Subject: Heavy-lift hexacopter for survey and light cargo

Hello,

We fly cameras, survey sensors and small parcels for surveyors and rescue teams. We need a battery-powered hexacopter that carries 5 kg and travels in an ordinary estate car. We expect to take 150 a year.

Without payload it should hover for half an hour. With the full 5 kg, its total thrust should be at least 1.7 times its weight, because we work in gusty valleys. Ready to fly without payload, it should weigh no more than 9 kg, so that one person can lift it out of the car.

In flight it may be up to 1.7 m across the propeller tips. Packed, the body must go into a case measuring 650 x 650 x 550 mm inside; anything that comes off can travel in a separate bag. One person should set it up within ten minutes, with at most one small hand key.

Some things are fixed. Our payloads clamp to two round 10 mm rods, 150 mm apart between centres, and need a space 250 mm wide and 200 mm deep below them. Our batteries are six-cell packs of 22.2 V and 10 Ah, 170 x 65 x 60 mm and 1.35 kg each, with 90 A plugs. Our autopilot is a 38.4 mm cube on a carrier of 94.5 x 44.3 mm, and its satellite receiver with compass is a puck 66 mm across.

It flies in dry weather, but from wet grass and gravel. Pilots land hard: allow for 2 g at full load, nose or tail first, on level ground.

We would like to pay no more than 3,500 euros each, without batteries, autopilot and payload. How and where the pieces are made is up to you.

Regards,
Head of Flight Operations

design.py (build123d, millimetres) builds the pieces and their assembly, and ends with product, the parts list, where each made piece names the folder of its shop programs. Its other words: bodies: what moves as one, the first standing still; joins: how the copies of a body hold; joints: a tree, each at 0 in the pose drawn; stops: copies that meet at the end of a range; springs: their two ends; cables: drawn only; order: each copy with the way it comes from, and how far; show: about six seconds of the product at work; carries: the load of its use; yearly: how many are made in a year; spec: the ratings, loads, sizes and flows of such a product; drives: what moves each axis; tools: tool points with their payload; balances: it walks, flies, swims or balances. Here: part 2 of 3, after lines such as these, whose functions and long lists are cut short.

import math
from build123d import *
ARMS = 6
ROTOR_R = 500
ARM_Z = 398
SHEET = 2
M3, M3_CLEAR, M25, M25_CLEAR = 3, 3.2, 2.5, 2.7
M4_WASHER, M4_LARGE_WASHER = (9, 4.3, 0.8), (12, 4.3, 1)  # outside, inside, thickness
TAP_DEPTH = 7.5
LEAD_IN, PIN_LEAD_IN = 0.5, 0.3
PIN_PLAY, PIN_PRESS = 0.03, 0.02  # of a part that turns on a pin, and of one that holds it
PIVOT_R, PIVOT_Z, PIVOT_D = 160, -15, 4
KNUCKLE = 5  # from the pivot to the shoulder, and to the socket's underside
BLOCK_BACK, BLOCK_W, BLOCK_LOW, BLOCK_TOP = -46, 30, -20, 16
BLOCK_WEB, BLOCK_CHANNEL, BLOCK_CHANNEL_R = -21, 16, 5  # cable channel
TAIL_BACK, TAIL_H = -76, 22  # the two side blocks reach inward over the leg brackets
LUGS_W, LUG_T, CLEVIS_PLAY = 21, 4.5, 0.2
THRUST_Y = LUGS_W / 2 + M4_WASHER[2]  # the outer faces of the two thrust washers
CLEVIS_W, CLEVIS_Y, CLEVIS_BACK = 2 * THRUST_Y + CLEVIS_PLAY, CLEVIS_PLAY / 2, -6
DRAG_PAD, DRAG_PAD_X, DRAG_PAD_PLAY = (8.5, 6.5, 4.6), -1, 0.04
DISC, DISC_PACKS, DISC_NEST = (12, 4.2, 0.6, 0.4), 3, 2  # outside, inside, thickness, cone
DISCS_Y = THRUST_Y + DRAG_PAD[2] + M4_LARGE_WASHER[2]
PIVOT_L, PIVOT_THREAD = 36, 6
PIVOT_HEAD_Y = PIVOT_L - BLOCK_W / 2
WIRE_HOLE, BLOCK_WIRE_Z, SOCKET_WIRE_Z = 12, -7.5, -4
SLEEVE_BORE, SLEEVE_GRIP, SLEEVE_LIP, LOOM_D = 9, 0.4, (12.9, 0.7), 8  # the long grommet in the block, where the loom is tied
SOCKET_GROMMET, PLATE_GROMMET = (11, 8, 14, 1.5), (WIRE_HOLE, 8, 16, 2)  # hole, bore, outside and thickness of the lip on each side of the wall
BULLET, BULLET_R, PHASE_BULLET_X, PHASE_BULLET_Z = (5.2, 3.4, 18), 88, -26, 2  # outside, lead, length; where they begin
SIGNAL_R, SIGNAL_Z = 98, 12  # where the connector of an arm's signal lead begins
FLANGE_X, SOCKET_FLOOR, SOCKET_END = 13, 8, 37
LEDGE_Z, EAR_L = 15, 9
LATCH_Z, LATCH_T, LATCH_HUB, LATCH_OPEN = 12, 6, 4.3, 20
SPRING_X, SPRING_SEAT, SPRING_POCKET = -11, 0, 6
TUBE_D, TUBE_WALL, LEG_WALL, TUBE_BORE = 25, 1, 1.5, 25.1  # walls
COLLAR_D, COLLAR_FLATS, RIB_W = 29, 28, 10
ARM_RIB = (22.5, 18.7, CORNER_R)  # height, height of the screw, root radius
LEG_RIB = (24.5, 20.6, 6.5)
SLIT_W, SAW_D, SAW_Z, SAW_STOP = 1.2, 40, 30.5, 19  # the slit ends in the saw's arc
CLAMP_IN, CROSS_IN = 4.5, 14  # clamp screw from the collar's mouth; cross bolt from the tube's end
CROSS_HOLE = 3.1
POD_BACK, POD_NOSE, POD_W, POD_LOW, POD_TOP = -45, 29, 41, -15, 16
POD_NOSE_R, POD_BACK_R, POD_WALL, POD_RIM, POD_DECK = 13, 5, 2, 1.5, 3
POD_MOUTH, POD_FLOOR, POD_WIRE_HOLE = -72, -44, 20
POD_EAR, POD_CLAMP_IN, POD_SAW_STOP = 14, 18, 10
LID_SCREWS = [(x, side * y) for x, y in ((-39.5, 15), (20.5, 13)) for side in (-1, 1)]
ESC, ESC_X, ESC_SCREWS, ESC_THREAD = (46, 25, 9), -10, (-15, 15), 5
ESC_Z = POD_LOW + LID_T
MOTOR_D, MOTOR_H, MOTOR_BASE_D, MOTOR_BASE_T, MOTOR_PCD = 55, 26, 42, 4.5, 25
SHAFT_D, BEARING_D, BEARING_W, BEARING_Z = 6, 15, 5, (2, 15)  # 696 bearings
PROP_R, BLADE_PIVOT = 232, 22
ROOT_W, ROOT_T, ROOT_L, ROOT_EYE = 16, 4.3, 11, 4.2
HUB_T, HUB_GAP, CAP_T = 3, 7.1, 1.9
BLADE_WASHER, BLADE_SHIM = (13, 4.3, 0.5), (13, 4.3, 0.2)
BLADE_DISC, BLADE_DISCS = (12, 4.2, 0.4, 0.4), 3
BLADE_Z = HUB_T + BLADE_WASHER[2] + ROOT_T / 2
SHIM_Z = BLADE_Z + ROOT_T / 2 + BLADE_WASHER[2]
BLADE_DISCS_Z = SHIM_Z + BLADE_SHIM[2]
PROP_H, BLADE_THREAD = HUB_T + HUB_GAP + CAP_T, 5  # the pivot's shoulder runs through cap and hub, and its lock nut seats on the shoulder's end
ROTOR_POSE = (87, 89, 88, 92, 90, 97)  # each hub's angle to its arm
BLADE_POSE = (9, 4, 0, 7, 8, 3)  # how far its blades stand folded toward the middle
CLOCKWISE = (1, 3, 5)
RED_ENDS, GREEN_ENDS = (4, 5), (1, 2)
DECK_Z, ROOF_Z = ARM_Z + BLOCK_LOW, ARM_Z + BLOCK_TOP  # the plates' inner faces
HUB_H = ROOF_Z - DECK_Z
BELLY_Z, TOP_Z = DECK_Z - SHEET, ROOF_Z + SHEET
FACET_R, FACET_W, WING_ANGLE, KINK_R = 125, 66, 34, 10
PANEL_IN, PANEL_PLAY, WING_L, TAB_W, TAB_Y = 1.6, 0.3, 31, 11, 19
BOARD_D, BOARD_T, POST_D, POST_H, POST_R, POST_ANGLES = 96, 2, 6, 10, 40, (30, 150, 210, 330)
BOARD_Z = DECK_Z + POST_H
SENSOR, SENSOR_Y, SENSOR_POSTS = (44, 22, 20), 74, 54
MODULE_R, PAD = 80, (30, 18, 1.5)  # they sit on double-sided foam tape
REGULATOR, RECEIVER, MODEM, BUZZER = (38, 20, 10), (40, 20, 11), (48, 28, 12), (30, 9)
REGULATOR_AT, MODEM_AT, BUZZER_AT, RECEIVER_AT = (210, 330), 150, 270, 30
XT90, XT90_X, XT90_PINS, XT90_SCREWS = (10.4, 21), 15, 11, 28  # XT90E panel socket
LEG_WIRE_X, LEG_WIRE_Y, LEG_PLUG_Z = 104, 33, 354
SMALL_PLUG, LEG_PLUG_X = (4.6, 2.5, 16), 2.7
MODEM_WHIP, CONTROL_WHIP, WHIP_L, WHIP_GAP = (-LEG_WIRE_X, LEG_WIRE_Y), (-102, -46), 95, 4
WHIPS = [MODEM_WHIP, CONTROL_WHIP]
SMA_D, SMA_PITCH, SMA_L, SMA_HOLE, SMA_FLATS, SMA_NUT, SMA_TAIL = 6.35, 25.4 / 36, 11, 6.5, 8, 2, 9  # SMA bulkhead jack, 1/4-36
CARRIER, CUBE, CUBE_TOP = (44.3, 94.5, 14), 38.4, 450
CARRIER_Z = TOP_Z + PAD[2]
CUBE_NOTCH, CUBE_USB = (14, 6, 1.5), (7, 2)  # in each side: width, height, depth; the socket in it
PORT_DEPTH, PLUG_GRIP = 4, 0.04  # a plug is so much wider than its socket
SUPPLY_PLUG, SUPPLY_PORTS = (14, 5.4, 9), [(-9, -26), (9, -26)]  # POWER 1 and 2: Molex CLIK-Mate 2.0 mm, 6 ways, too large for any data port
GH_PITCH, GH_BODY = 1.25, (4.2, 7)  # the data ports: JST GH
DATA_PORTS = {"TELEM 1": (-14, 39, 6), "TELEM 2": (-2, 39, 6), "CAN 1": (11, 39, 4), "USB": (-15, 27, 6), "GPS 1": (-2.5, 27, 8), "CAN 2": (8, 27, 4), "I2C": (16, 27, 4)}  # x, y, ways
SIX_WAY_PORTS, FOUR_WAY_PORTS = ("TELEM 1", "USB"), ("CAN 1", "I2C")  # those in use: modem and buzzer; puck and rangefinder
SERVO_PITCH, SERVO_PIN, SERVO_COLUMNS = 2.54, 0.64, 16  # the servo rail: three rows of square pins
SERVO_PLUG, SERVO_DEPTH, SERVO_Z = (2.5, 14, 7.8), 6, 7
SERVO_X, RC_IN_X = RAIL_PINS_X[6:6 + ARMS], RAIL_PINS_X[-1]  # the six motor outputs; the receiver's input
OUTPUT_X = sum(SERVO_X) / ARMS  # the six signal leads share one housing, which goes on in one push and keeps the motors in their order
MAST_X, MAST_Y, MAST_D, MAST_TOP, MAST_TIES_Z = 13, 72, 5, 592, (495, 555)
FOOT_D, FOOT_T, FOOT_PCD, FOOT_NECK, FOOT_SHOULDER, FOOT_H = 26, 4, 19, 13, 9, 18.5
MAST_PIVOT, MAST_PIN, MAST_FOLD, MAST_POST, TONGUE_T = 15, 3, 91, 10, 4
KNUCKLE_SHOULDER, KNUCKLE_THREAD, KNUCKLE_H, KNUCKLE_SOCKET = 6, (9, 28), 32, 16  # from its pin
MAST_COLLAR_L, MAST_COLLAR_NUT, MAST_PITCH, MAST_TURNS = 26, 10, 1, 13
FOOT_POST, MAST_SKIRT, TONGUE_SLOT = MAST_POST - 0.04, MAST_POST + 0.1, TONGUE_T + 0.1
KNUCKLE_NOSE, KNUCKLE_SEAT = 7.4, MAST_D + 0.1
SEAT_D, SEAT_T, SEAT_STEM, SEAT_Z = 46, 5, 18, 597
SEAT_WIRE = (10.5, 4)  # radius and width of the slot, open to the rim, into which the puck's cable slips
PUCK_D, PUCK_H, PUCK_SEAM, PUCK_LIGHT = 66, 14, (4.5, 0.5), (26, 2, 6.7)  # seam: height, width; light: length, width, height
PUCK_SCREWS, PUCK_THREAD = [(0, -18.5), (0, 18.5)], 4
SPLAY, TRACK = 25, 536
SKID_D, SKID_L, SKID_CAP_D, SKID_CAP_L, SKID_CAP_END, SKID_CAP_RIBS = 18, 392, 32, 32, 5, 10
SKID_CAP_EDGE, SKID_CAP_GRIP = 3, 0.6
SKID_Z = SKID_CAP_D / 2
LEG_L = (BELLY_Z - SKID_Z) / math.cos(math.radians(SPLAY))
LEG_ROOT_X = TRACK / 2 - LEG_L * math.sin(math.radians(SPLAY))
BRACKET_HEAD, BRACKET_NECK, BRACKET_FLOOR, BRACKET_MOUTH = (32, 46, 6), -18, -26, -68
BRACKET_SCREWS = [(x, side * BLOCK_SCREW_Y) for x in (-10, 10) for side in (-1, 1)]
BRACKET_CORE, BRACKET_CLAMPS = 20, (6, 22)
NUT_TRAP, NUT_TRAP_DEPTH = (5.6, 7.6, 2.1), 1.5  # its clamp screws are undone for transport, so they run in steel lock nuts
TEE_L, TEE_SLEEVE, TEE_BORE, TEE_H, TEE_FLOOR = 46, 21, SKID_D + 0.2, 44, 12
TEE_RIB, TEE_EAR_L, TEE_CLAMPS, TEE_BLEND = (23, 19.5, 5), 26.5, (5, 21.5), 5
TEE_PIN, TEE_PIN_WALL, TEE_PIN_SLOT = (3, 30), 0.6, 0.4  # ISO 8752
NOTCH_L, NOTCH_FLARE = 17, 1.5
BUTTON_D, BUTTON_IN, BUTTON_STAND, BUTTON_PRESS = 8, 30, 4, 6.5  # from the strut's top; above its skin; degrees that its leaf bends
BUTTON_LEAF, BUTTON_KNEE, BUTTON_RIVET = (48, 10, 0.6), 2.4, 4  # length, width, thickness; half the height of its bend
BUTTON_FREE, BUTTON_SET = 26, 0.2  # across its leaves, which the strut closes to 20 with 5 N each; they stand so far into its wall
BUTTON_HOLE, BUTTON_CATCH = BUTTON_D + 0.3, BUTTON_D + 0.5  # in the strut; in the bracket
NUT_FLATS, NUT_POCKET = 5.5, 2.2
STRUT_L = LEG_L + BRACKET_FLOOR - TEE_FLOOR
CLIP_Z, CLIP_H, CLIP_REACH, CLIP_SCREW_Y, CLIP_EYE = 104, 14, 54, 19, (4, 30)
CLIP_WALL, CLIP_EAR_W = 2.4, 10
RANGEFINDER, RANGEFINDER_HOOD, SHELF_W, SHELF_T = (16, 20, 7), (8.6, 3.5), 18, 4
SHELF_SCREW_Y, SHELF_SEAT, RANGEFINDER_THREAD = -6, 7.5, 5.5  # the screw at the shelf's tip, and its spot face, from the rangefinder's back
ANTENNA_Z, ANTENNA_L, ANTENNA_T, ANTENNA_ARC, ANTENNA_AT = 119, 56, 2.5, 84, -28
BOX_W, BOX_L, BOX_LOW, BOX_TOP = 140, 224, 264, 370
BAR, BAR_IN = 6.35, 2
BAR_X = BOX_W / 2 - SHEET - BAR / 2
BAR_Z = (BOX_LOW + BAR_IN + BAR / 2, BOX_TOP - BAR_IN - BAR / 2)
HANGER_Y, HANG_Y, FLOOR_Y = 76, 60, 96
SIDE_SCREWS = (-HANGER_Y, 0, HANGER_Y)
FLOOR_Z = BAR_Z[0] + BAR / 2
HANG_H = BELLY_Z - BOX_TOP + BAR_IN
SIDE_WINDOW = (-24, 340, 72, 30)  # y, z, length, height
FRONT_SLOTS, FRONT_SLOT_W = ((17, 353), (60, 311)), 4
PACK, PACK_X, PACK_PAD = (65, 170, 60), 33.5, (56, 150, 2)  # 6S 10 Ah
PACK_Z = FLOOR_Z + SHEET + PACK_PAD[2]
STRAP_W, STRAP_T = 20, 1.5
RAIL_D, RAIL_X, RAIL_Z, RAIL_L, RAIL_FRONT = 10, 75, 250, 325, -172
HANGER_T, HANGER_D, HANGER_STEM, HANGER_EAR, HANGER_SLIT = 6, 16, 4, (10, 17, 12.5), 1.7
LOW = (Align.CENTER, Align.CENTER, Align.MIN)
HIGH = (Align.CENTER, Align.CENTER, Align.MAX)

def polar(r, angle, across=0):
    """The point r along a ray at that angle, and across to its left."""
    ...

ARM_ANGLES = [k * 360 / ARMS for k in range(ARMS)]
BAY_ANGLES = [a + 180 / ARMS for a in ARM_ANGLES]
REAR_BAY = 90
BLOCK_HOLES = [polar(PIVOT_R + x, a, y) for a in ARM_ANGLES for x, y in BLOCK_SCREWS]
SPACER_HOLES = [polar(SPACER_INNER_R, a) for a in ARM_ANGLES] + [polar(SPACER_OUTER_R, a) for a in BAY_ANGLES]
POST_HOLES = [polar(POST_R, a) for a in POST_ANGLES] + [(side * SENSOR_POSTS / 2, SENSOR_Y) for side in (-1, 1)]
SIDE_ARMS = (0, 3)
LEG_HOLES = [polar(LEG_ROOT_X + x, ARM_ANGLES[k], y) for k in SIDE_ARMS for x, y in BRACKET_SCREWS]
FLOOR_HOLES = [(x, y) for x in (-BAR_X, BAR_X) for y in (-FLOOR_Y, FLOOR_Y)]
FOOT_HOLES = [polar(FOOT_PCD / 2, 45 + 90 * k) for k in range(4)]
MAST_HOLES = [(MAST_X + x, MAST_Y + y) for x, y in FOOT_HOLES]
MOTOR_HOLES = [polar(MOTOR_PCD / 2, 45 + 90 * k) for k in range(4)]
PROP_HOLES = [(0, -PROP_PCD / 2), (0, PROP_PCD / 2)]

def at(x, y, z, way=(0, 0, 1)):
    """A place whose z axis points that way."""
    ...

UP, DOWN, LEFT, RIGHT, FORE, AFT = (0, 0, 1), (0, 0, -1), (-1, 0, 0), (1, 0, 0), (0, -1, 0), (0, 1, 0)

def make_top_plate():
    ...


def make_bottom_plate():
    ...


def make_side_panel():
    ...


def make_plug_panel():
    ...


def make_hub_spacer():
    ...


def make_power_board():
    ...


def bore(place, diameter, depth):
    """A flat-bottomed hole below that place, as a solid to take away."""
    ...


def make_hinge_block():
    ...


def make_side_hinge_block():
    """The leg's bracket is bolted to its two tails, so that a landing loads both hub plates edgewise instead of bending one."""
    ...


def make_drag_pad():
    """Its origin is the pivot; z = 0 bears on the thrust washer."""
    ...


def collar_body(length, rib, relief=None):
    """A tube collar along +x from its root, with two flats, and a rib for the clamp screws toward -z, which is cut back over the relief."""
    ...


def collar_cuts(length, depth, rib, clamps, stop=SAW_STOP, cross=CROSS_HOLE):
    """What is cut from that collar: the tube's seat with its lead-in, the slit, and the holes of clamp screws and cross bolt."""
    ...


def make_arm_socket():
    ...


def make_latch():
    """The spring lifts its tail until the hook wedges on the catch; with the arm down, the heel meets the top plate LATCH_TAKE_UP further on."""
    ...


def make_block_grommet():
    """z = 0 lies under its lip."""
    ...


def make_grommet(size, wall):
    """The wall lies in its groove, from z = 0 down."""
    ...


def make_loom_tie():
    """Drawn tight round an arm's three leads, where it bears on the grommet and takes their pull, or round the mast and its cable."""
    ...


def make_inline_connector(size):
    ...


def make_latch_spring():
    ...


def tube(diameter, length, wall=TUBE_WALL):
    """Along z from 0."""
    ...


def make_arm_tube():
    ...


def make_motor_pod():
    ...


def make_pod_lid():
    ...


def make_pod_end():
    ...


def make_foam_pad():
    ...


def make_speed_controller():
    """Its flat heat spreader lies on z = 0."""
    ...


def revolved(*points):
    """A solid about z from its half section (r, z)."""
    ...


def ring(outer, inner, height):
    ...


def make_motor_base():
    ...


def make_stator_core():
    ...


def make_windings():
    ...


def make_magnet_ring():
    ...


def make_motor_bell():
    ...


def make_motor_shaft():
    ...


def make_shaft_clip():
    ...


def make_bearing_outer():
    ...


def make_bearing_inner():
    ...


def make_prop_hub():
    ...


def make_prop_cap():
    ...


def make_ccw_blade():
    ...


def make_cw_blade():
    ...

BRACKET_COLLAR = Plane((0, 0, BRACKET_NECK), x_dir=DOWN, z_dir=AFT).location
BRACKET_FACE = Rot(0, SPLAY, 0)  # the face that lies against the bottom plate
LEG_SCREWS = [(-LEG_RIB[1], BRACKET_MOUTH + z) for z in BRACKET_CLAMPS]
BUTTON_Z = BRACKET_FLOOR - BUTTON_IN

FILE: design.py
def make_leg_bracket():
    length = BRACKET_NECK - BRACKET_MOUTH
    barrel = BRACKET_COLLAR * collar_body(length, LEG_RIB)
    cuts = BRACKET_COLLAR * collar_cuts(length, BRACKET_FLOOR - BRACKET_MOUTH, LEG_RIB, clamps=())
    with BuildPart() as bracket:
        with BuildSketch(Plane.XY.offset(BRACKET_NECK)):
            RectangleRounded(*BRACKET_HEAD)
        extrude(amount=-2 * BRACKET_NECK)
        split(bisect_by=Plane(BRACKET_FACE), keep=Keep.BOTTOM)
        add(barrel)
        add(cuts, mode=Mode.SUBTRACT)
        Hole(BRACKET_CORE / 2)
        add([bore(at(RIB_W, y, z, RIGHT), M3_CLEAR, 2 * RIB_W) for y, z in LEG_SCREWS], mode=Mode.SUBTRACT)
        add(bore(at(COLLAR_D, 0, BUTTON_Z, RIGHT), BUTTON_CATCH, 2 * COLLAR_D), mode=Mode.SUBTRACT)
        with BuildSketch(Plane.YZ.offset(-RIB_W / 2)):
            with Locations(LEG_SCREWS):
                RectangleRounded(*NUT_TRAP)
        extrude(amount=NUT_TRAP_DEPTH, mode=Mode.SUBTRACT)
        add([bore(BRACKET_FACE * at(x, y, 0), M3, TAP_DEPTH) for x, y in BRACKET_SCREWS], mode=Mode.SUBTRACT)
    return bracket.part


def make_strut():
    stock, half = tube(TUBE_D, STRUT_L, LEG_WALL), CROSS_HOLE / 2
    with BuildPart() as strut:
        add(stock)
        with BuildSketch(Plane.YZ):
            with Locations((0, STRUT_L)):
                SlotOverall(2 * NOTCH_L, CROSS_HOLE, rotation=90)
                Polygon((half + NOTCH_FLARE, 0), (-half - NOTCH_FLARE, 0), (0, -half - NOTCH_FLARE), align=None)
            with Locations((0, STRUT_L - BUTTON_IN)):
                Circle(BUTTON_HOLE / 2)
            with Locations((0, CROSS_IN)):
                Circle(half)
        extrude(amount=TUBE_D, both=True, mode=Mode.SUBTRACT)
    return strut.part


BUTTON_FLAT = BUTTON_D / 2 + 2
BUTTON_ROOT = BUTTON_FLAT + BUTTON_LEAF[2] / 2 - BUTTON_LEAF[0]
BUTTON_SEAT = math.sqrt((TUBE_D - 2 * LEG_WALL) ** 2 - BUTTON_LEAF[1] ** 2) / 2 + BUTTON_SET  # the leaf's edges bear on the strut's bore


def make_button_spring():
    """As fitted: the strut's axis is x, and the buttons point along z."""
    _, width, thick = BUTTON_LEAF
    leaf = [(BUTTON_FLAT, BUTTON_SEAT - thick / 2), (-BUTTON_FLAT, BUTTON_SEAT - thick / 2), (BUTTON_ROOT, BUTTON_KNEE)]
    with BuildPart() as spring:
        with BuildSketch(Plane.XZ):
            with BuildLine():
                FilletPolyline(*leaf, *[(x, -z) for x, z in reversed(leaf)], radius=3 * thick)
            trace(line_width=thick)
        extrude(amount=width / 2, both=True)
        Hole(BUTTON_RIVET / 2)
    return spring.part


def make_leg_button():
    """Riveted to the leaf, whose outer face is z = 0."""
    thick = BUTTON_LEAF[2]
    with BuildPart() as button:
        Cylinder(BUTTON_D / 2, TUBE_D / 2 + BUTTON_STAND - BUTTON_SEAT, align=LOW)
        fillet(button.faces().sort_by(Axis.Z)[-1].edges(), 0.4 * BUTTON_D)
        Cylinder(BUTTON_RIVET / 2, thick, align=HIGH)
        with Locations((0, 0, -thick)):
            Cylinder(BUTTON_RIVET / 2 + thick, thick, align=HIGH)
    return button.part


def make_skid():
    return tube(SKID_D, SKID_L, LEG_WALL)


def nut_pocket(place):
    with BuildSketch() as hexagon:
        RegularPolygon(NUT_FLATS / 2 + 0.15, 6, major_radius=False)
    return place * Solid.extrude(hexagon.face(), (0, 0, 2 * NUT_POCKET))


TEE_NECK = TEE_SLEEVE / 2
TEE_COLLAR = Plane((0, 0, TEE_NECK), x_dir=UP, z_dir=AFT).location
TEE_SCREWS = [(-TEE_RIB[1], TEE_H - inset) for inset in TEE_CLAMPS]
TEE_PIN_Z = TEE_FLOOR + CROSS_IN
CLIP_NUT = at(NUT_POCKET - CLIP_EAR_W / 2, CLIP_SCREW_Y, 0, LEFT)
# A wedge under the clip's shelf takes out the leg's splay: the rangefinder looks plumb down, 34 inboard of the skid
WEDGE_L, WEDGE_H = RANGEFINDER[1] + 2, SHELF_W * math.tan(math.radians(SPLAY))
WEDGE_FACE = Pos(0, WEDGE_L / 2 - CLIP_REACH, CLIP_H / 2 - SHELF_T - WEDGE_H / 2) * Rot(0, SPLAY, 0)


def make_tee():
    length = TEE_H - TEE_NECK
    barrel = TEE_COLLAR * collar_body(length, TEE_RIB)
    cuts = TEE_COLLAR * collar_cuts(length, TEE_H - TEE_FLOOR, TEE_RIB, TEE_CLAMPS, cross=TEE_PIN[0])
    with BuildPart() as tee:
        with BuildSketch(Plane.XY.offset(TEE_NECK)) as saddle:
            Circle(COLLAR_D / 2)
            Rectangle(COLLAR_FLATS, COLLAR_D, mode=Mode.INTERSECT)
            Rectangle(TEE_SLEEVE, TEE_L)
            fillet([v for v in saddle.vertices() if abs(v.X) < TEE_NECK + 0.01 and abs(v.Y) < COLLAR_D / 2], TEE_BLEND)
        extrude(amount=-TEE_SLEEVE)
        with BuildSketch(Plane.XZ):  # the saddle tapers from the collar's flats to the sleeve
            slope = math.atan2(TEE_NECK, COLLAR_FLATS / 2) - math.acos(TEE_NECK / math.hypot(TEE_NECK, COLLAR_FLATS / 2))
            x, z = polar(TEE_NECK, math.degrees(slope))
            Circle(TEE_NECK)
            Polygon((x, z), (COLLAR_FLATS / 2, TEE_NECK), (-COLLAR_FLATS / 2, TEE_NECK), (-x, z), align=None)
        extrude(amount=TEE_L / 2, both=True, mode=Mode.INTERSECT)
        add(barrel)
        with BuildSketch(Plane.XZ.offset(LEDGE_Z), Plane.XZ.offset(-TEE_L / 2)):  # the sleeve's round ends, and the gap under the ear
            Rectangle(2 * COLLAR_D, 2 * (TEE_H - TEE_EAR_L))
            Circle(TEE_NECK, mode=Mode.SUBTRACT)
        extrude(amount=TEE_L / 2 - LEDGE_Z, mode=Mode.SUBTRACT)
        with BuildSketch(Plane.YZ) as ear:  # the ear's rounded corners
            with Locations((-LEDGE_Z, TEE_H - TEE_EAR_L)):
                Rectangle(TEE_RIB[0] - LEDGE_Z, TEE_EAR_L, align=(Align.MAX, Align.MIN))
            square = ear.sketch_local
            rounded = fillet(ear.vertices().group_by(Axis.X)[0], TEE_BLEND - 1)
            add(square)
            add(rounded, mode=Mode.SUBTRACT)
        extrude(amount=RIB_W, both=True, mode=Mode.SUBTRACT)
        add(cuts, mode=Mode.SUBTRACT)
        with BuildSketch():
            r, end = TEE_BORE / 2, TEE_L / 2
            Polygon((0, -end), (r, -end), (r, end - LEAD_IN), (r + LEAD_IN, end), (0, end), align=None)
        revolve(axis=Axis.Y, mode=Mode.SUBTRACT)
    return tee.part


def make_skid_cap():
    """Its open end lies on z = 0."""
    with BuildPart() as cap:
        Cylinder(SKID_CAP_D / 2, SKID_CAP_L, align=LOW)
        fillet(cap.edges().filter_by(GeomType.CIRCLE), SKID_CAP_EDGE)
        with PolarLocations(SKID_CAP_D / 2 + 0.3, SKID_CAP_RIBS, 13):
            Cylinder(2.3, SKID_CAP_L, align=LOW, mode=Mode.SUBTRACT)
        Cylinder((SKID_D - SKID_CAP_GRIP) / 2, SKID_CAP_L - SKID_CAP_END, align=LOW, mode=Mode.SUBTRACT)
        Hole(2)
    return cap.part


def make_leg_clip():
    outer, pocket = TUBE_D / 2 + CLIP_WALL, nut_pocket(CLIP_NUT)
    with BuildPart() as clip:
        with BuildSketch():
            Circle(outer)
            Rectangle(CLIP_EAR_W, CLIP_SCREW_Y + 5, align=(Align.CENTER, Align.MIN))
        extrude(amount=CLIP_H / 2, both=True)
        with BuildSketch(Plane.XY.offset(CLIP_H / 2)) as shelf:
            Rectangle(SHELF_W, CLIP_REACH, align=(Align.CENTER, Align.MAX))
            fillet(shelf.vertices().group_by(Axis.Y)[0], 4)
        extrude(amount=-SHELF_T)
        with BuildSketch(Plane.XY.offset(CLIP_H / 2)):
            with Locations((0, WEDGE_L / 2 - CLIP_REACH)):
                RectangleRounded(SHELF_W, WEDGE_L, 4)
        extrude(amount=-SHELF_T - WEDGE_H)
        with Locations(WEDGE_FACE):
            Box(2 * SHELF_W, WEDGE_L + 2, WEDGE_H, align=HIGH, mode=Mode.SUBTRACT)
        with Locations(WEDGE_FACE * Pos(0, SHELF_SCREW_Y, SHELF_SEAT + SHELF_T)):
            CounterBoreHole(M3 / 2, M3, SHELF_T, SHELF_SEAT + SHELF_T)
        with BuildSketch():  # an eye for the lead
            with Locations((SLIT_W / 2, CLIP_SCREW_Y + 3)):
                Rectangle((CLIP_EAR_W - SLIT_W) / 2, 6, align=Align.MIN)
            with Locations(CLIP_EYE):
                Circle(5)
                Circle(2.2, mode=Mode.SUBTRACT)
        extrude(amount=CLIP_H / 2 - 1, both=True)
        Hole(TUBE_BORE / 2)
        Box(SLIT_W, CLIP_SCREW_Y + 5.5, CLIP_H, align=(Align.CENTER, Align.MIN, Align.CENTER), mode=Mode.SUBTRACT)
        add([bore(at(CLIP_EAR_W, CLIP_SCREW_Y, 0, RIGHT), 3.4, 2 * CLIP_EAR_W), pocket], mode=Mode.SUBTRACT)
    return clip.part


def make_rangefinder():
    """Its two lenses stand in hoods."""
    hood, proud = RANGEFINDER_HOOD
    with BuildPart() as unit:
        Box(*RANGEFINDER, align=HIGH)
        fillet(unit.edges().filter_by(Axis.Z), 3)
        with Locations((0, 0, -RANGEFINDER[2])), GridLocations(1, RANGEFINDER[1] / 2, 1, 2):
            Cylinder(hood / 2, proud, align=HIGH)
            Cylinder(hood / 2 - 0.8, proud, align=HIGH, mode=Mode.SUBTRACT)
        add(bore(at(0, SHELF_SCREW_Y, 0), M25, RANGEFINDER_THREAD), mode=Mode.SUBTRACT)
    return unit.part


def make_antenna():
    with BuildPart() as antenna:
        with BuildSketch(Plane.XZ):
            with Locations((TUBE_D / 2, 0)):
                Rectangle(ANTENNA_T, ANTENNA_L, align=Align.MIN)
        revolve(axis=Axis.Z, revolution_arc=ANTENNA_ARC)
    return antenna.part


def make_cable_tie():
    """Round the strut and the two leads on its +x side."""
    with BuildPart() as tie:
        with BuildSketch() as loop:
            Circle(TUBE_D / 2)
            with Locations((TUBE_D / 2 + 1.3, 0)):
                SlotOverall(6, 2.8, rotation=90)
            make_hull()
            inside = loop.sketch_local
            offset(amount=1)
            add(inside, mode=Mode.SUBTRACT)
        extrude(amount=1.25, both=True)
        with Locations(Rot(0, 0, -62) * Pos(TUBE_D / 2 + 2.1, 0, 0)):
            Box(3.6, 5, 4.7)
    return tie.part


# ======================================================================== Battery box
def make_box_bar():
    with BuildPart() as bar:
        Box(BAR, BOX_L, BAR)
        with Locations([(0, y) for y in (-FLOOR_Y, -HANG_Y, HANG_Y, FLOOR_Y)]):
            Hole(M3 / 2)
        add([bore(at(BAR, y, 0, RIGHT), M3, 2 * BAR) for y in SIDE_SCREWS], mode=Mode.SUBTRACT)
        add(bore(at(0, -BOX_L / 2, 0, FORE), M3, TAP_DEPTH), mode=Mode.SUBTRACT)
    return bar.part


def make_box_side():
    """Drawn flat: x runs aft, and y up from its lower edge."""
    with BuildPart() as side:
        with BuildSketch():
            RectangleRounded(BOX_L, BOX_TOP - BOX_LOW, 2, align=(Align.CENTER, Align.MIN))
            with Locations((SIDE_WINDOW[0], SIDE_WINDOW[1] - BOX_LOW)):
                RectangleRounded(*SIDE_WINDOW[2:], 6, mode=Mode.SUBTRACT)
            with Locations([(y, z - BOX_LOW) for y in SIDE_SCREWS for z in BAR_Z]):
                Circle(M3_CLEAR / 2, mode=Mode.SUBTRACT)
        extrude(amount=SHEET)
    return side.part


def make_box_front():
    (x0, z0), (x1, z1) = FRONT_SLOTS
    with BuildPart() as front:
        with BuildSketch():
            RectangleRounded(BOX_W, BOX_TOP - BOX_LOW, 2, align=(Align.CENTER, Align.MIN))
            for side in (-1, 1):
                SlotCenterPoint((side * (x0 + x1) / 2, (z0 + z1) / 2 - BOX_LOW), (side * x1, z1 - BOX_LOW), FRONT_SLOT_W, mode=Mode.SUBTRACT)
            with Locations((0, z0 + 5 - BOX_LOW)):
                SlotOverall(26, FRONT_SLOT_W, mode=Mode.SUBTRACT)
            with Locations([(x, z - BOX_LOW) for x in (-BAR_X, BAR_X) for z in BAR_Z]):
                Circle(M3_CLEAR / 2, mode=Mode.SUBTRACT)
        extrude(amount=SHEET)
    return front.part


def make_box_floor():
    with BuildPart() as floor:
        with BuildSketch():
            RectangleRounded(BOX_W - 2 * SHEET - 0.4, BOX_L - 0.4, 2)
            with GridLocations(2 * PACK_X, PACK[1] + 3.5, 2, 2):
                SlotCenterToCenter(STRAP_W, 3.5, mode=Mode.SUBTRACT)
            with GridLocations(2 * PACK_X, 48, 2, 3):  # lightening
                RectangleRounded(34, 32, 6, mode=Mode.SUBTRACT)
            with Locations(FLOOR_HOLES):
                Circle(M3_CLEAR / 2, mode=Mode.SUBTRACT)
        extrude(amount=SHEET)
    return floor.part


def make_pack_pad():
    with BuildPart() as pad:
        with BuildSketch():
            RectangleRounded(*PACK_PAD[:2], 5)
        extrude(amount=PACK_PAD[2])
    return pad.part


def make_pack():
    with BuildPart() as pack:
        Box(*PACK, align=LOW)
        fillet(pack.edges().filter_by(Axis.X), 3)
    return pack.part


def make_strap():
    """A loop round a pack and the floor; z = 0 is the floor's underside."""
    height = PACK_Z + PACK[2] - FLOOR_Z
    with BuildPart() as strap:
        with BuildSketch(Plane.YZ) as loop:
            with Locations((0, height / 2)):
                Rectangle(PACK[1], height)
            fillet(loop.vertices().group_by(Axis.Y)[-1], 3)
            inside = loop.sketch_local
            offset(amount=STRAP_T)
            add(inside, mode=Mode.SUBTRACT)
        extrude(amount=STRAP_W / 2, both=True)
    return strap.part


def make_rail():
    return tube(RAIL_D, RAIL_L)


def make_rail_hanger():
    """Drawn flat about the rail's axis: x outward, y up."""
    wall, ledge, top = BOX_W / 2 - RAIL_X, BOX_LOW - RAIL_Z, BAR_Z[0] + 5 - RAIL_Z
    with BuildPart() as hanger:
        with BuildSketch():
            Circle(HANGER_D / 2)
            Polygon((wall - SHEET, 0), (wall + HANGER_STEM + 4, 0), (wall + HANGER_STEM, ledge), (wall + HANGER_STEM, top), (wall, top), (wall, ledge), (wall - SHEET, ledge), align=None)
            RectangleRounded(HANGER_EAR[0], HANGER_EAR[1], 1.5, align=(Align.CENTER, Align.MAX))
            with Locations((wall - 0.6, ledge + 0.6)):  # relief for the side panel's edge
                Circle(0.9, mode=Mode.SUBTRACT)
            Circle((RAIL_D + 0.05) / 2, mode=Mode.SUBTRACT)
            Rectangle(HANGER_SLIT, HANGER_EAR[1], align=(Align.CENTER, Align.MAX), mode=Mode.SUBTRACT)
        extrude(amount=HANGER_T / 2, both=True)
        add(bore(at(HANGER_D, BAR_Z[0] - RAIL_Z, 0, RIGHT), M3_CLEAR, 2 * HANGER_D), mode=Mode.SUBTRACT)
        add([bore(at(HANGER_D, -HANGER_EAR[2], 0, RIGHT), M3_CLEAR, HANGER_D), bore(at(-HANGER_D, -HANGER_EAR[2], 0, LEFT), M3, HANGER_D)], mode=Mode.SUBTRACT)
    return hanger.part


# ======================================================================== Mast
FOOT_SLOT_FLOOR = MAST_PIVOT - MAST_POST / 2 - 0.1


def make_mast_foot():
    r = FOOT_POST / 2
    body = revolved((0, 0), (FOOT_D / 2, 0), (FOOT_D / 2, FOOT_T - LEAD_IN), (FOOT_D / 2 - LEAD_IN, FOOT_T), (FOOT_NECK / 2, FOOT_T), (FOOT_NECK / 2, FOOT_SHOULDER),
                    (r, FOOT_SHOULDER), (r, FOOT_H - LEAD_IN), (r - LEAD_IN, FOOT_H), (0, FOOT_H))
    with BuildPart() as foot:
        add(body)
        with Locations((0, 0, FOOT_SLOT_FLOOR)):
            Box(TONGUE_SLOT, FOOT_D, FOOT_H, align=LOW, mode=Mode.SUBTRACT)
        add(bore(at(MAST_POST, 0, MAST_PIVOT, RIGHT), MAST_PIN - PIN_PRESS, 2 * MAST_POST), mode=Mode.SUBTRACT)
        with Locations(FOOT_HOLES):
            Hole(M3 / 2)
    return foot.part


def make_mast_knuckle():
    """Its origin is its pin; the thread for the collar is M10 x 1."""
    r = MAST_POST / 2
    with BuildPart() as knuckle:
        with BuildSketch(Plane.XZ):
            with BuildLine():
                RadiusArc((0, -r), (r, 0), -r)
                Polyline((r, 0), (r, KNUCKLE_THREAD[1]), (KNUCKLE_NOSE / 2, KNUCKLE_H), (KNUCKLE_SEAT / 2, KNUCKLE_H), (KNUCKLE_SEAT / 2, KNUCKLE_H - KNUCKLE_SOCKET),
                         (0, KNUCKLE_H - KNUCKLE_SOCKET), (0, -r))
            make_face()
        revolve(axis=Axis.Z)
        with Locations([(side * (TONGUE_T + MAST_POST) / 2, 0, KNUCKLE_SHOULDER) for side in (-1, 1)]):
            Box(MAST_POST, 2 * MAST_POST, 2 * MAST_POST, align=HIGH, mode=Mode.SUBTRACT)
        add(bore(at(MAST_POST, 0, 0, RIGHT), MAST_PIN + PIN_PLAY, 2 * MAST_POST), mode=Mode.SUBTRACT)
    return knuckle.part


def make_mast_collar():
    r, skirt, nut = FOOT_NECK / 2, MAST_SKIRT / 2, MAST_COLLAR_L - MAST_COLLAR_NUT
    return revolved((skirt + 0.3, 0), (r, 0), (r, MAST_COLLAR_L - LEAD_IN), (r - LEAD_IN, MAST_COLLAR_L), (MAST_POST / 2, MAST_COLLAR_L), (MAST_POST / 2, nut), (skirt, nut), (skirt, 0.3))


MAST_FROM = TOP_Z + MAST_PIVOT + KNUCKLE_H - KNUCKLE_SOCKET


def make_mast():
    with BuildPart() as mast:
        Cylinder(MAST_D / 2, MAST_TOP - MAST_FROM, align=LOW)
    return mast.part


def make_puck_seat():
    """z = 0 is the underside of its dish."""
    r, floor = MAST_D / 2 + 0.1, MAST_TOP - SEAT_Z
    dish = revolved((r, -SEAT_STEM), (r + 1.2, -SEAT_STEM), (r + 2.1, -3), (8, 0), (SEAT_D / 2 - 2, 0), (SEAT_D / 2, 2), (SEAT_D / 2, SEAT_T), (SEAT_D / 2 - 7, SEAT_T),
                    (SEAT_D / 2 - 8, 2), (0, 2), (0, floor), (r, floor))
    with BuildPart() as seat:
        add(dish)
        with BuildSketch():
            SlotCenterPoint((-SEAT_D / 2, 0), (-SEAT_WIRE[0], 0), SEAT_WIRE[1])
            with Locations(PUCK_SCREWS):
                Circle(M25_CLEAR / 2 + 0.1)
        extrude(amount=SEAT_T, both=True, mode=Mode.SUBTRACT)
    return seat.part


def make_puck():
    r, band = PUCK_D / 2, ring(PUCK_D + 2, PUCK_D - 1, PUCK_H)
    with BuildPart() as lights:
        with BuildSketch(Plane.XZ):
            with Locations((0, PUCK_LIGHT[2])):
                SlotOverall(*PUCK_LIGHT[:2])
        extrude(amount=PUCK_D, both=True)
        add(band, mode=Mode.INTERSECT)
    with BuildPart() as puck:
        with BuildSketch(Plane.XZ) as half:
            with BuildLine():
                Polyline((0, PUCK_H), (0, 0), (r - 3, 0), (r, 3), (r, PUCK_H - 4))
                ThreePointArc((r, PUCK_H - 4), (r / 2, PUCK_H - 1), (0, PUCK_H))
            make_face()
            fillet(half.vertices().group_by(Axis.X)[-1], 2.5)
            with Locations((r, PUCK_SEAM[0])):
                Rectangle(2 * PUCK_SEAM[1], PUCK_SEAM[1], mode=Mode.SUBTRACT)
        revolve(axis=Axis.Z)
        add(lights.part, mode=Mode.SUBTRACT)
        add([bore(at(x, y, 0, DOWN), M25, PUCK_THREAD) for x, y in PUCK_SCREWS], mode=Mode.SUBTRACT)
    return puck.part


# ======================================================================== Bought electrics
def gh_size(ways):
    return (ways + 1) * GH_PITCH, *GH_BODY


def make_carrier():
    sockets = [(x, y, SUPPLY_PLUG) for x, y in SUPPLY_PORTS] + [(x, y, gh_size(ways)) for x, y, ways in DATA_PORTS.values()]
    with BuildPart() as carrier:
        Box(*CARRIER, align=LOW)
        fillet(carrier.edges().filter_by(Axis.Z), 1.5)
        chamfer(carrier.faces().sort_by(Axis.Z)[-1].edges(), 0.8)
        for x, y, size in sockets:
            with Locations((x, y, CARRIER[2])):
                Box(size[0] - PLUG_GRIP, size[1] - PLUG_GRIP, PORT_DEPTH, align=HIGH, mode=Mode.SUBTRACT)
        with BuildSketch(Plane.XZ.offset(CARRIER[1] / 2)):
            with Locations((0, SERVO_Z)):
                Rectangle(SERVO_COLUMNS * SERVO_PITCH + 0.4, SERVO_PLUG[2] + 0.2)
                with GridLocations(SERVO_PITCH, SERVO_PITCH, SERVO_COLUMNS, 3):
                    Rectangle(SERVO_PIN, SERVO_PIN, mode=Mode.SUBTRACT)
        extrude(amount=-SERVO_DEPTH, mode=Mode.SUBTRACT)
    return carrier.part


def make_cube():
    width, height, depth = CUBE_NOTCH
    with BuildPart() as cube:
        Box(CUBE, CUBE, CUBE_TOP - CARRIER_Z - CARRIER[2], align=LOW)
        fillet(cube.edges().filter_by(Axis.Z), 3)
        chamfer(cube.faces().sort_by(Axis.Z)[-1].edges(), 0.8)
        with BuildSketch(Plane.YZ.offset(-CUBE / 2), Plane.YZ.offset(CUBE / 2)):
            Trapezoid(width, height, 70, align=(Align.CENTER, Align.MIN))
        extrude(amount=depth, both=True, mode=Mode.SUBTRACT)
        with BuildSketch(Plane.YZ.offset(CUBE / 2)):
            with Locations((0, height / 2)):
                SlotOverall(*CUBE_USB)
        extrude(amount=-height, mode=Mode.SUBTRACT)
    return cube.part


def make_latched_plug(size):
    with BuildPart() as plug:
        Box(*size, align=LOW)
        with Locations((0, size[1] / 2, PORT_DEPTH + 0.3)):  # its key and catch
            Box(4, 2, size[2] - PORT_DEPTH - 0.3, align=LOW)
    return plug.part


def make_servo_plug(columns=1):
    """A crimp housing for so many columns of the 2.54 mm rail."""
    with BuildPart() as plug:
        Box(SERVO_PLUG[0] + (columns - 1) * SERVO_PITCH, *SERVO_PLUG[1:], align=(Align.CENTER, Align.MAX, Align.CENTER))
        with BuildSketch(Plane.XZ):
            with GridLocations(SERVO_PITCH, SERVO_PITCH, columns, 3):
                Rectangle(SERVO_PIN - PLUG_GRIP, SERVO_PIN - PLUG_GRIP)
        extrude(amount=SERVO_DEPTH + LEAD_IN, mode=Mode.SUBTRACT)
    return plug.part


def cased_module(size):
    with BuildPart() as module:
        Box(*size, align=LOW)
        fillet(module.edges().filter_by(Axis.X), 1.5)
        with Locations((-size[0] / 2 + 6, 0, size[2])):  # the socket of its lead
            Box(5, 12, 1, align=LOW)
    return module.part


def make_regulator():
    return cased_module(REGULATOR)


def make_receiver():
    return cased_module(RECEIVER)


def make_modem():
    return cased_module(MODEM)


def make_whip_nut():
    with BuildPart() as nut:
        with BuildSketch():
            RegularPolygon(SMA_FLATS / 2, 6, major_radius=False)
            Circle(SMA_D / 2, mode=Mode.SUBTRACT)
        extrude(amount=SMA_NUT)
    return nut.part


def make_whip_socket():
    """z = 0 lies under its flange; the thread points to -z."""
    flange, body = make_whip_nut(), revolved((0, -SMA_L), (SMA_D / 2, -SMA_L), (SMA_D / 2, SMA_NUT), (2, SMA_NUT), (2, SMA_TAIL), (0, SMA_TAIL))
    with BuildPart() as socket:
        add([flange, body])
    return socket.part


def make_whip():
    """Its mouth lies on z = 0."""
    well = SMA_L - SHEET - WHIP_GAP
    return revolved((SMA_D / 2, 0), (4.5, 0), (4.5, 18), (3.2, 26), (2.5, WHIP_L - 1), (1.5, WHIP_L), (0, WHIP_L), (0, well), (SMA_D / 2, well))


def make_buzzer():
    with BuildPart() as buzzer:
        Cylinder(BUZZER[0] / 2, BUZZER[1], align=LOW)
        chamfer(buzzer.edges().sort_by(Axis.Z)[-1], 1)
        with Locations((0, 0, BUZZER[1])):
            Hole(2, 3)
    return buzzer.part


def make_current_sensor():
    with BuildPart() as sensor:
        Box(*SENSOR, align=LOW)
        fillet(sensor.edges().filter_by(Axis.Z), 2)
        with BuildSketch():
            SlotCenterToCenter(SENSOR_POSTS, 8)
            with GridLocations(SENSOR_POSTS, 1, 2, 1):
                Circle(M3_CLEAR / 2, mode=Mode.SUBTRACT)
        extrude(amount=BOARD_T)
    return sensor.part


XT90_BACK, XT90_MOUTH, XT90_GRIP, XT90_WELL = 14, 4, 20, 9


def make_power_socket():
    """z = 0 is its flange's face; the mouth points to +z."""
    with BuildPart() as socket:
        with BuildSketch(Plane.XY.offset(-XT90_BACK)):
            RectangleRounded(*XT90, 1.5)
        extrude(amount=XT90_BACK + XT90_MOUTH)
        with BuildSketch():
            RectangleRounded(XT90[0] + 3, XT90_SCREWS + 6, 3)
            with GridLocations(1, XT90_SCREWS, 1, 2):
                Circle(M25 / 2, mode=Mode.SUBTRACT)
        extrude(amount=-4)
        extrude(Pos(0, 0, XT90_MOUTH) * xt90_nose(PLUG_GRIP), -XT90_WELL, mode=Mode.SUBTRACT)
    return socket.part


def xt90_nose(less=0):
    """The keyed outline that plug and socket share."""
    with BuildSketch() as nose:
        Rectangle(XT90[0] - 2 - less, XT90[1] - 2 - less)
        chamfer(nose.vertices().group_by(Axis.Y)[0], 2.5)
    return nose.sketch


def make_power_plug():
    nose = xt90_nose()
    with BuildPart() as plug:
        with BuildSketch():
            RectangleRounded(*XT90, 1.5)
        extrude(amount=XT90_GRIP)
        extrude(nose, -XT90_WELL)
    return plug.part


# ======================================================================== Standard fasteners
KEY = {2.5: (2, 1.5), 3: (2.5, 2)}  # hexagon keys of cap and button heads


def screw(d, length, head, key):
    """Its origin is the middle of the face that bears on the work; head is the head's half section."""
    body = revolved((0, -length), (d * 0.38, -length), (d / 2, d * 0.12 - length), (d / 2, 0), *head, (0, head[-1][1]))
    with BuildPart() as piece:
        add(body)
        with BuildSketch(Plane.XY.offset(head[-1][1])):
            RegularPolygon(key / 2, 6, major_radius=False)
        extrude(amount=-0.55 * head[-1][1], mode=Mode.SUBTRACT)
    return piece.part

def make_cap_screw(length):
    return screw(M3, length, [(2.75, 0), (2.75, 2.7), (2.5, 3)], KEY[M3][0])


def make_button_screw(d, length):
    r, k = {M25: (2.35, 1.4), M3: (2.85, 1.65)}[d]
    return screw(d, length, [(r, 0), (r, 0.15 * k), (0.85 * r, 0.55 * k), (0.46 * r, k)], KEY[d][1])


def make_shoulder_screw(shoulder, thread, head):
    """A ground 4 mm shoulder under the head, and M3 beyond it."""
    r, end = PIVOT_D / 2 - 0.015, -shoulder - thread
    body = revolved((0, end), (1.2, end), (M3 / 2, end + 0.3), (M3 / 2, -shoulder), (r - 0.15, -shoulder), (r, 0.15 - shoulder), (r, 0), (3.5, 0), (3.5, head - 0.3), (3.2, head), (0, head))
    with BuildPart() as piece:
        add(body)
        with BuildSketch(Plane.XY.offset(head)):
            RegularPolygon(1, 6, major_radius=False)
        extrude(amount=-1.5, mode=Mode.SUBTRACT)
    return piece.part


def make_lock_nut():
    collar = revolved((0, 2.4), (2.6, 2.4), (2.6, 3.5), (2.2, 4), (0, 4))
    with BuildPart() as nut:
        with BuildSketch():
            RegularPolygon(NUT_FLATS / 2, 6, major_radius=False)
        extrude(amount=2.4)
        add(collar)
        Hole(M3 / 2)
    return nut.part


def make_washer(size):
    return ring(*size)


def make_disc_spring(size):
    """Unloaded; its outer rim lies on z = 0."""
    outer, inner, thick, cone = size[0] / 2, size[1] / 2, *size[2:]
    return revolved((outer, 0), (outer, thick), (inner, thick + cone), (inner, cone))


def disc_stack(size, packs, nest, height):
    """Places of packs of nested discs that face each other in turn, from z = 0 to that height; each pack stands into the next by its squeeze."""
    thick, cone = size[2:]
    return [Pos(0, 0, p * height / packs + n * thick) * (at(0, 0, thick + cone, DOWN) if p % 2 else Location()) for p in range(packs) for n in range(nest)]


def make_tee_pin():
    """As fitted, about its middle."""
    d, length = TEE_PIN
    with BuildPart() as pin:
        Cylinder(d / 2, length)
        chamfer(pin.edges().filter_by(GeomType.CIRCLE), TEE_PIN_WALL / 2)
        Hole(d / 2 - TEE_PIN_WALL)
        Box(TEE_PIN_SLOT, d, length, align=(Align.CENTER, Align.MAX, Align.CENTER), mode=Mode.SUBTRACT)
    return pin.part


def make_dowel(d, length):
    return revolved((0, 0), (d * 0.4, 0), (d / 2, d * 0.1), (d / 2, length - d * 0.1), (d * 0.4, length), (0, length))


def make_board_post():
    return ring(POST_D, M3, POST_H)


def make_box_spacer():
    return ring(POST_D, M3_CLEAR, HANG_H)


# ======================================================================== Where things sit
ARM = [Rot(0, 0, a) * Pos(0, 0, ARM_Z) for a in ARM_ANGLES]
HINGE = [arm * Pos(PIVOT_R, 0, 0) for arm in ARM]
POD = [arm * Pos(ROTOR_R, 0, 0) for arm in ARM]
MOTOR = [pod * Pos(0, 0, POD_TOP) for pod in POD]
ROTOR = [motor * Rot(0, 0, a) for motor, a in zip(MOTOR, ROTOR_POSE)]
PROP = [rotor * Pos(0, 0, MOTOR_H) for rotor in ROTOR]
BLADE_ANGLE = [(a, -a) for a in BLADE_POSE]
ROOT = [[prop * Rot(0, 0, turn) * Pos(BLADE_PIVOT, 0, 0) for turn in (0, 180)] for prop in PROP]
BLADE = [[root * Pos(0, 0, BLADE_Z) * Rot(0, 0, a) for root, a in zip(roots, angles)] for roots, angles in zip(ROOT, BLADE_ANGLE)]
PANEL = {a: Rot(0, 0, a) * Pos(FACET_R - PANEL_IN, 0, DECK_Z) for a in BAY_ANGLES}
INLET = [PANEL[REAR_BAY] * Plane((-SHEET, y, HUB_H / 2), x_dir=AFT, z_dir=RIGHT).location for y in (-XT90_X, XT90_X)]
LEG = [Pos(side * TRACK / 2, 0, SKID_Z) * Rot(0, -side * SPLAY, 0) for side in (1, -1)]
BRACKET = [Rot(0, 0, a) * Pos(LEG_ROOT_X, 0, BELLY_Z) * Rot(0, -SPLAY, 0) for a in (0, 180)]
CLIP = LEG[0] * Pos(0, 0, CLIP_Z)
HANGER = [Rot(0, 0, a) * Pos(RAIL_X, y, RAIL_Z) * Rot(90, 0, 0) for a in (0, 180) for y in (-HANGER_Y, HANGER_Y)]
MAST = Pos(MAST_X, MAST_Y, 0) * Rot(0, 0, 90)
MODULE_BAYS = (*REGULATOR_AT, MODEM_AT, BUZZER_AT, RECEIVER_AT)
MODULE = {a: Rot(0, 0, a) * Pos(MODULE_R, 0, DECK_Z + PAD[2]) for a in MODULE_BAYS}
CARRIER_PADS = (-28, 28)
BULLET_Y, BULLET_Z = BULLET[0] / 2 + 0.6, 6
PHASE_BULLET_Y = [k * 2 * BULLET_Y for k in (-1, 0, 1)]
# The hub has the socket on plus and the pin on minus, so an arm can't be plugged in reversed.
BULLETS = (at(BULLET_R, BULLET_Y, BULLET_Z, RIGHT), at(BULLET_R + BULLET[2], -BULLET_Y, BULLET_Z, LEFT))
PIVOT = [place * Plane((0, 0, PIVOT_Z), x_dir=RIGHT, z_dir=AFT).location for place in HINGE]
LEG_BOLT_Z = BRACKET_FLOOR - CROSS_IN
BUTTON = [leg * Plane((0, 0, LEG_L + BUTTON_Z), x_dir=UP, z_dir=RIGHT).location for leg in LEG]
PIVOT_STACK = [Pos(0, 0, DISCS_Y) * disc for disc in disc_stack(DISC, DISC_PACKS, DISC_NEST, PIVOT_HEAD_Y - DISCS_Y)]
BLADE_STACK = [Pos(0, 0, BLADE_DISCS_Z) * disc for disc in disc_stack(BLADE_DISC, BLADE_DISCS, 1, HUB_T + HUB_GAP - BLADE_DISCS_Z)]
PORT_Z = CARRIER_Z + CARRIER[2] - PORT_DEPTH
SERVO_RAIL = Pos(0, SERVO_DEPTH - CARRIER[1] / 2, CARRIER_Z + SERVO_Z)

if __name__ == "__main__":
    button = {length: make_button_screw(M3, length) for length in (6, 8, 12, 16, 30, 35)}
    cap_screw = {length: make_cap_screw(length) for length in (8, 10, 12, 14)}
    small_screw = {length: make_button_screw(M25, length) for length in (6, 8, 12)}
    nut, pad, drag_pad, disc_spring, blade_spring = make_lock_nut(), make_foam_pad(), make_drag_pad(), make_disc_spring(DISC), make_disc_spring(BLADE_DISC)
    m4_washer, large_washer, blade_washer, blade_shim = (make_washer(size) for size in (M4_WASHER, M4_LARGE_WASHER, BLADE_WASHER, BLADE_SHIM))
    side_panel, hub_spacer, post, box_spacer = make_side_panel(), make_hub_spacer(), make_board_post(), make_box_spacer()
    block, socket, latch, spring, arm_tube = make_hinge_block(), make_arm_socket(), make_latch(), make_latch_spring(), make_arm_tube()
    arm_pivot, blade_pivot, latch_pin = make_shoulder_screw(PIVOT_L, PIVOT_THREAD, 3), make_shoulder_screw(PROP_H, BLADE_THREAD, 2), make_dowel(PIVOT_D, BLOCK_W)
    block_grommet, socket_grommet, loom_tie = make_block_grommet(), make_grommet(SOCKET_GROMMET, SOCKET_FLOOR - KNUCKLE), make_loom_tie()
    side_block, bullet, small_plug = make_side_hinge_block(), make_inline_connector(BULLET), make_inline_connector(SMALL_PLUG)
    pod, lid, pod_end, esc = make_motor_pod(), make_pod_lid(), make_pod_end(), make_speed_controller()
    base, core, windings, magnets, bell = make_motor_base(), make_stator_core(), make_windings(), make_magnet_ring(), make_motor_bell()
    shaft, clip, outer_ring, inner_ring = make_motor_shaft(), make_shaft_clip(), make_bearing_outer(), make_bearing_inner()
    prop_hub, prop_cap, ccw_blade, cw_blade = make_prop_hub(), make_prop_cap(), make_ccw_blade(), make_cw_blade()
    bracket, strut, skid, tee, skid_cap, tie = make_leg_bracket(), make_strut(), make_skid(), make_tee(), make_skid_cap(), make_cable_tie()
    bar, box_side, rail, hanger = make_box_bar(), make_box_side(), make_rail(), make_rail_hanger()
    pack, pack_pad, strap, regulator = make_pack(), make_pack_pad(), make_strap(), make_regulator()
    inlet, power_plug = make_power_socket(), make_power_plug()
    supply_plug, signal_plug, bus_plug = (make_latched_plug(size) for size in (SUPPLY_PLUG, gh_size(6), gh_size(4)))
    whip_socket, whip_nut, whip = make_whip_socket(), make_whip_nut(), make_whip()
    button_spring, leg_button, tee_pin = make_button_spring(), make_leg_button(), make_tee_pin()
    cross_bolts = (PIVOT_R + SOCKET_FLOOR + CROSS_IN, ROTOR_R + POD_FLOOR - CROSS_IN)
    sides = (-1, 1)

    assembly = Compound(children=[
        Pos(0, 0, BELLY_Z) * make_bottom_plate(),  # Bottom plate-1
        Pos(0, 0, ROOF_Z) * make_top_plate(),  # Top plate-1
        *[PANEL[a] * side_panel for a in BAY_ANGLES if a != REAR_BAY],  # Side panel
        PANEL[REAR_BAY] * make_plug_panel(),  # Plug panel-1
        *[Pos(x, y, DECK_Z) * hub_spacer for x, y in SPACER_HOLES],  # Hub spacer
        *[at(x, y, BELLY_Z, DOWN) * button[8] for x, y in BLOCK_HOLES + SPACER_HOLES],  # Bottom screw
        *[at(x, y, TOP_Z) * button[8] for x, y in BLOCK_HOLES + SPACER_HOLES],  # Top screw
        *[Pos(x, y, DECK_Z) * post for x, y in POST_HOLES],  # Board post
        *[at(x, y, BELLY_Z, DOWN) * button[6] for x, y in POST_HOLES],  # Post screw
        *[at(x, y, BOARD_Z + BOARD_T) * button[6] for x, y in POST_HOLES],  # Board screw
        Pos(0, 0, BOARD_Z) * make_power_board(),  # Power board-1
        Pos(0, SENSOR_Y, BOARD_Z) * make_current_sensor(),  # Current sensor-1
        *[place * inlet for place in INLET],  # Power socket
        *[place * at(0, side * XT90_SCREWS / 2, SHEET) * small_screw[6] for place in INLET for side in sides],  # Inlet screw
        *[place * Pos(0, 0, XT90_MOUTH) * power_plug for place in INLET],  # Power plug
        *[MODULE[a] * Pos(0, 0, -PAD[2]) * pad for a in MODULE_BAYS],  # Foam pad
        *[Pos(0, y, TOP_Z) * pad for y in CARRIER_PADS],  # Foam pad
        *[MODULE[a] * regulator for a in REGULATOR_AT],  # Regulator
        MODULE[MODEM_AT] * make_modem(),  # Modem-1
        *[Pos(x, y, DECK_Z) * whip_socket for x, y in WHIPS],  # Whip socket
        *[at(x, y, BELLY_Z, DOWN) * whip_nut for x, y in WHIPS],  # Whip nut
        at(*MODEM_WHIP, BELLY_Z - WHIP_GAP, DOWN) * whip,  # Whip antenna-1
        at(*CONTROL_WHIP, BELLY_Z - WHIP_GAP, DOWN) * whip,  # Control antenna-1
        MODULE[BUZZER_AT] * make_buzzer(),  # Buzzer-1
        MODULE[RECEIVER_AT] * make_receiver(),  # Receiver-1
        Pos(0, 0, CARRIER_Z) * make_carrier(),  # Autopilot carrier-1
        Pos(0, 0, CARRIER_Z + CARRIER[2]) * make_cube(),  # Autopilot cube-1
        *[Pos(x, y, PORT_Z) * Rot(0, 0, 180) * supply_plug for x, y in SUPPLY_PORTS],  # Supply plug
        *[Pos(*DATA_PORTS[port][:2], PORT_Z) * signal_plug for port in SIX_WAY_PORTS],  # Signal plug
        *[Pos(*DATA_PORTS[port][:2], PORT_Z) * bus_plug for port in FOUR_WAY_PORTS],  # Bus plug
        SERVO_RAIL * Pos(OUTPUT_X, 0, 0) * make_servo_plug(ARMS),  # Servo block plug-1
        SERVO_RAIL * Pos(RC_IN_X, 0, 0) * make_servo_plug(),  # Servo plug-1
        MAST * Pos(0, 0, TOP_Z) * make_mast_foot(),  # Mast foot-1
        *[at(x, y, ROOF_Z, DOWN) * button[6] for x, y in MAST_HOLES],  # Foot screw
        MAST * at(-4, 0, TOP_Z + MAST_PIVOT, RIGHT) * make_dowel(MAST_PIN, 8),  # Mast pin-1
        MAST * Pos(0, 0, TOP_Z + MAST_PIVOT) * make_mast_knuckle(),  # Mast knuckle-1
        MAST * Pos(0, 0, TOP_Z + FOOT_SHOULDER) * make_mast_collar(),  # Mast collar-1
        MAST * Pos(0, 0, MAST_FROM) * make_mast(),  # Mast-1
        MAST * Pos(0, 0, SEAT_Z) * make_puck_seat(),  # Puck seat-1
        MAST * Pos(0, 0, SEAT_Z + SEAT_T) * make_puck(),  # GNSS puck-1
        *[MAST * at(x, y, SEAT_Z, DOWN) * small_screw[8] for x, y in PUCK_SCREWS],  # Puck screw
        *[MAST * Pos((MAST_D - LOOM_D) / 2, 0, z) * Rot(0, 0, 180) * loom_tie for z in MAST_TIES_Z],  # Mast cable tie

        *[HINGE[k] * block for k in range(ARMS) if k not in SIDE_ARMS],  # Hinge block
        *[HINGE[k] * side_block for k in SIDE_ARMS],  # Side hinge block
        *[place * pole * bullet for place in ARM for pole in BULLETS],  # Arm connector
        *[place * at(SIGNAL_R, 0, SIGNAL_Z, RIGHT) * small_plug for place in ARM],  # Signal connector
        *[place * at(CLEVIS_BACK, 0, BLOCK_WIRE_Z, RIGHT) * block_grommet for place in HINGE],  # Block grommet
        *[place * Plane((BLOCK_WEB, 0, BLOCK_WIRE_Z), x_dir=UP, z_dir=LEFT).location * loom_tie for place in HINGE],  # Loom cable tie
        *[place * Pos(0, 0, PIVOT_HEAD_Y) * arm_pivot for place in PIVOT],  # Arm pivot
        *[place * at(0, 0, -BLOCK_W / 2, DOWN) * nut for place in PIVOT],  # Pivot nut
        *[place * Pos(0, 0, y) * m4_washer for place in PIVOT for y in (-THRUST_Y, LUGS_W / 2)],  # Thrust washer
        *[place * Pos(0, 0, THRUST_Y) * drag_pad for place in PIVOT],  # Drag pad
        *[place * Pos(0, 0, THRUST_Y + DRAG_PAD[2]) * large_washer for place in PIVOT],  # Pivot washer
        *[place * disc * disc_spring for place in PIVOT for disc in PIVOT_STACK],  # Disc spring
        *[place * Pos(0, 0, LATCH_Z) * latch for place in HINGE],  # Latch
        *[place * at(0, -BLOCK_W / 2, LATCH_Z, AFT) * latch_pin for place in HINGE],  # Latch pin
        *[place * Pos(SPRING_X, 0, SPRING_SEAT) * spring for place in HINGE],  # Latch spring
        *[place * socket for place in HINGE],  # Arm socket
        *[place * at(KNUCKLE, 0, SOCKET_WIRE_Z, LEFT) * socket_grommet for place in HINGE],  # Socket grommet
        *[place * Pos(SOCKET_FLOOR, 0, 0) * Rot(0, 90, 0) * arm_tube for place in HINGE],  # Arm tube
        *[place * at(SOCKET_END - CLAMP_IN, RIB_W / 2, -ARM_RIB[1], AFT) * cap_screw[10] for place in HINGE],  # Socket screw
        *[place * at(x, -COLLAR_FLATS / 2, 0, FORE) * button[35] for place in ARM for x in cross_bolts],  # Cross bolt
        *[place * at(x, COLLAR_FLATS / 2, 0, AFT) * nut for place in ARM for x in cross_bolts],  # Cross nut
        *[place * pod for place in POD],  # Motor pod
        *[place * at(POD_MOUTH + POD_CLAMP_IN, RIB_W / 2, ARM_RIB[1], AFT) * cap_screw[10] for place in POD],  # Pod screw
        *[place * Pos(0, 0, POD_LOW) * lid for place in POD],  # Pod lid
        *[place * at(x, y, POD_LOW, DOWN) * small_screw[8] for place in POD for x, y in LID_SCREWS],  # Lid screw
        *[place * Pos(ESC_X, 0, ESC_Z) * esc for place in POD],  # Speed controller
        *[place * at(ESC_X + x, 0, POD_LOW, DOWN) * small_screw[6] for place in POD for x in ESC_SCREWS],  # Controller screw
        *[place * at(PHASE_BULLET_X, y, PHASE_BULLET_Z, RIGHT) * bullet for place in POD for y in PHASE_BULLET_Y],  # Phase connector
        *[POD[k] * pod_end for k in RED_ENDS],  # Red pod end
        *[POD[k] * pod_end for k in GREEN_ENDS],  # Green pod end
        *[place * at(x, y, -POD_DECK, DOWN) * cap_screw[8] for place in MOTOR for x, y in MOTOR_HOLES],  # Motor screw
        *[place * base for place in MOTOR],  # Motor base
        *[place * core for place in MOTOR],  # Motor stator
        *[place * windings for place in MOTOR],  # Motor windings
        *[place * Pos(0, 0, z) * outer_ring for place in MOTOR for z in BEARING_Z],  # Motor bearing outer ring
        *[place * Pos(0, 0, z) * inner_ring for place in ROTOR for z in BEARING_Z],  # Motor bearing inner ring
        *[place * shaft for place in ROTOR],  # Motor shaft
        *[place * clip for place in ROTOR],  # Motor shaft clip
        *[place * magnets for place in ROTOR],  # Motor magnet ring
        *[place * bell for place in ROTOR],  # Motor bell
        *[place * prop_hub for place in PROP],  # Propeller hub
        *[place * Pos(0, 0, HUB_T + HUB_GAP) * prop_cap for place in PROP],  # Propeller cap
        *[place * at(x, y, PROP_H) * button[16] for place in PROP for x, y in PROP_HOLES],  # Propeller screw
        *[root * Pos(0, 0, PROP_H) * blade_pivot for roots in ROOT for root in roots],  # Blade pivot
        *[root * at(0, 0, 0, DOWN) * nut for roots in ROOT for root in roots],  # Blade nut
        *[root * Pos(0, 0, z) * blade_washer for roots in ROOT for root in roots for z in (HUB_T, BLADE_Z + ROOT_T / 2)],  # Blade washer
        *[root * Pos(0, 0, SHIM_Z) * blade_shim for roots in ROOT for root in roots],  # Blade shim
        *[root * disc * blade_spring for roots in ROOT for root in roots for disc in BLADE_STACK],  # Blade spring
        *[place * ccw_blade for k in range(ARMS) if k not in CLOCKWISE for place in BLADE[k]],  # CCW blade
        *[place * cw_blade for k in CLOCKWISE for place in BLADE[k]],  # CW blade

        *[place * bracket for place in BRACKET],  # Leg bracket
        *[at(x, y, DECK_Z + TAIL_H) * button[30] for x, y in LEG_HOLES],  # Bracket screw
        Pos(LEG_WIRE_X, LEG_WIRE_Y, DECK_Z) * make_grommet(PLATE_GROMMET, SHEET),  # Plate grommet-1
        Pos(LEG_WIRE_X + LEG_PLUG_X, LEG_WIRE_Y, LEG_PLUG_Z) * small_plug,  # Antenna connector-1
        Pos(LEG_WIRE_X - LEG_PLUG_X, LEG_WIRE_Y, LEG_PLUG_Z) * small_plug,  # Rangefinder connector-1
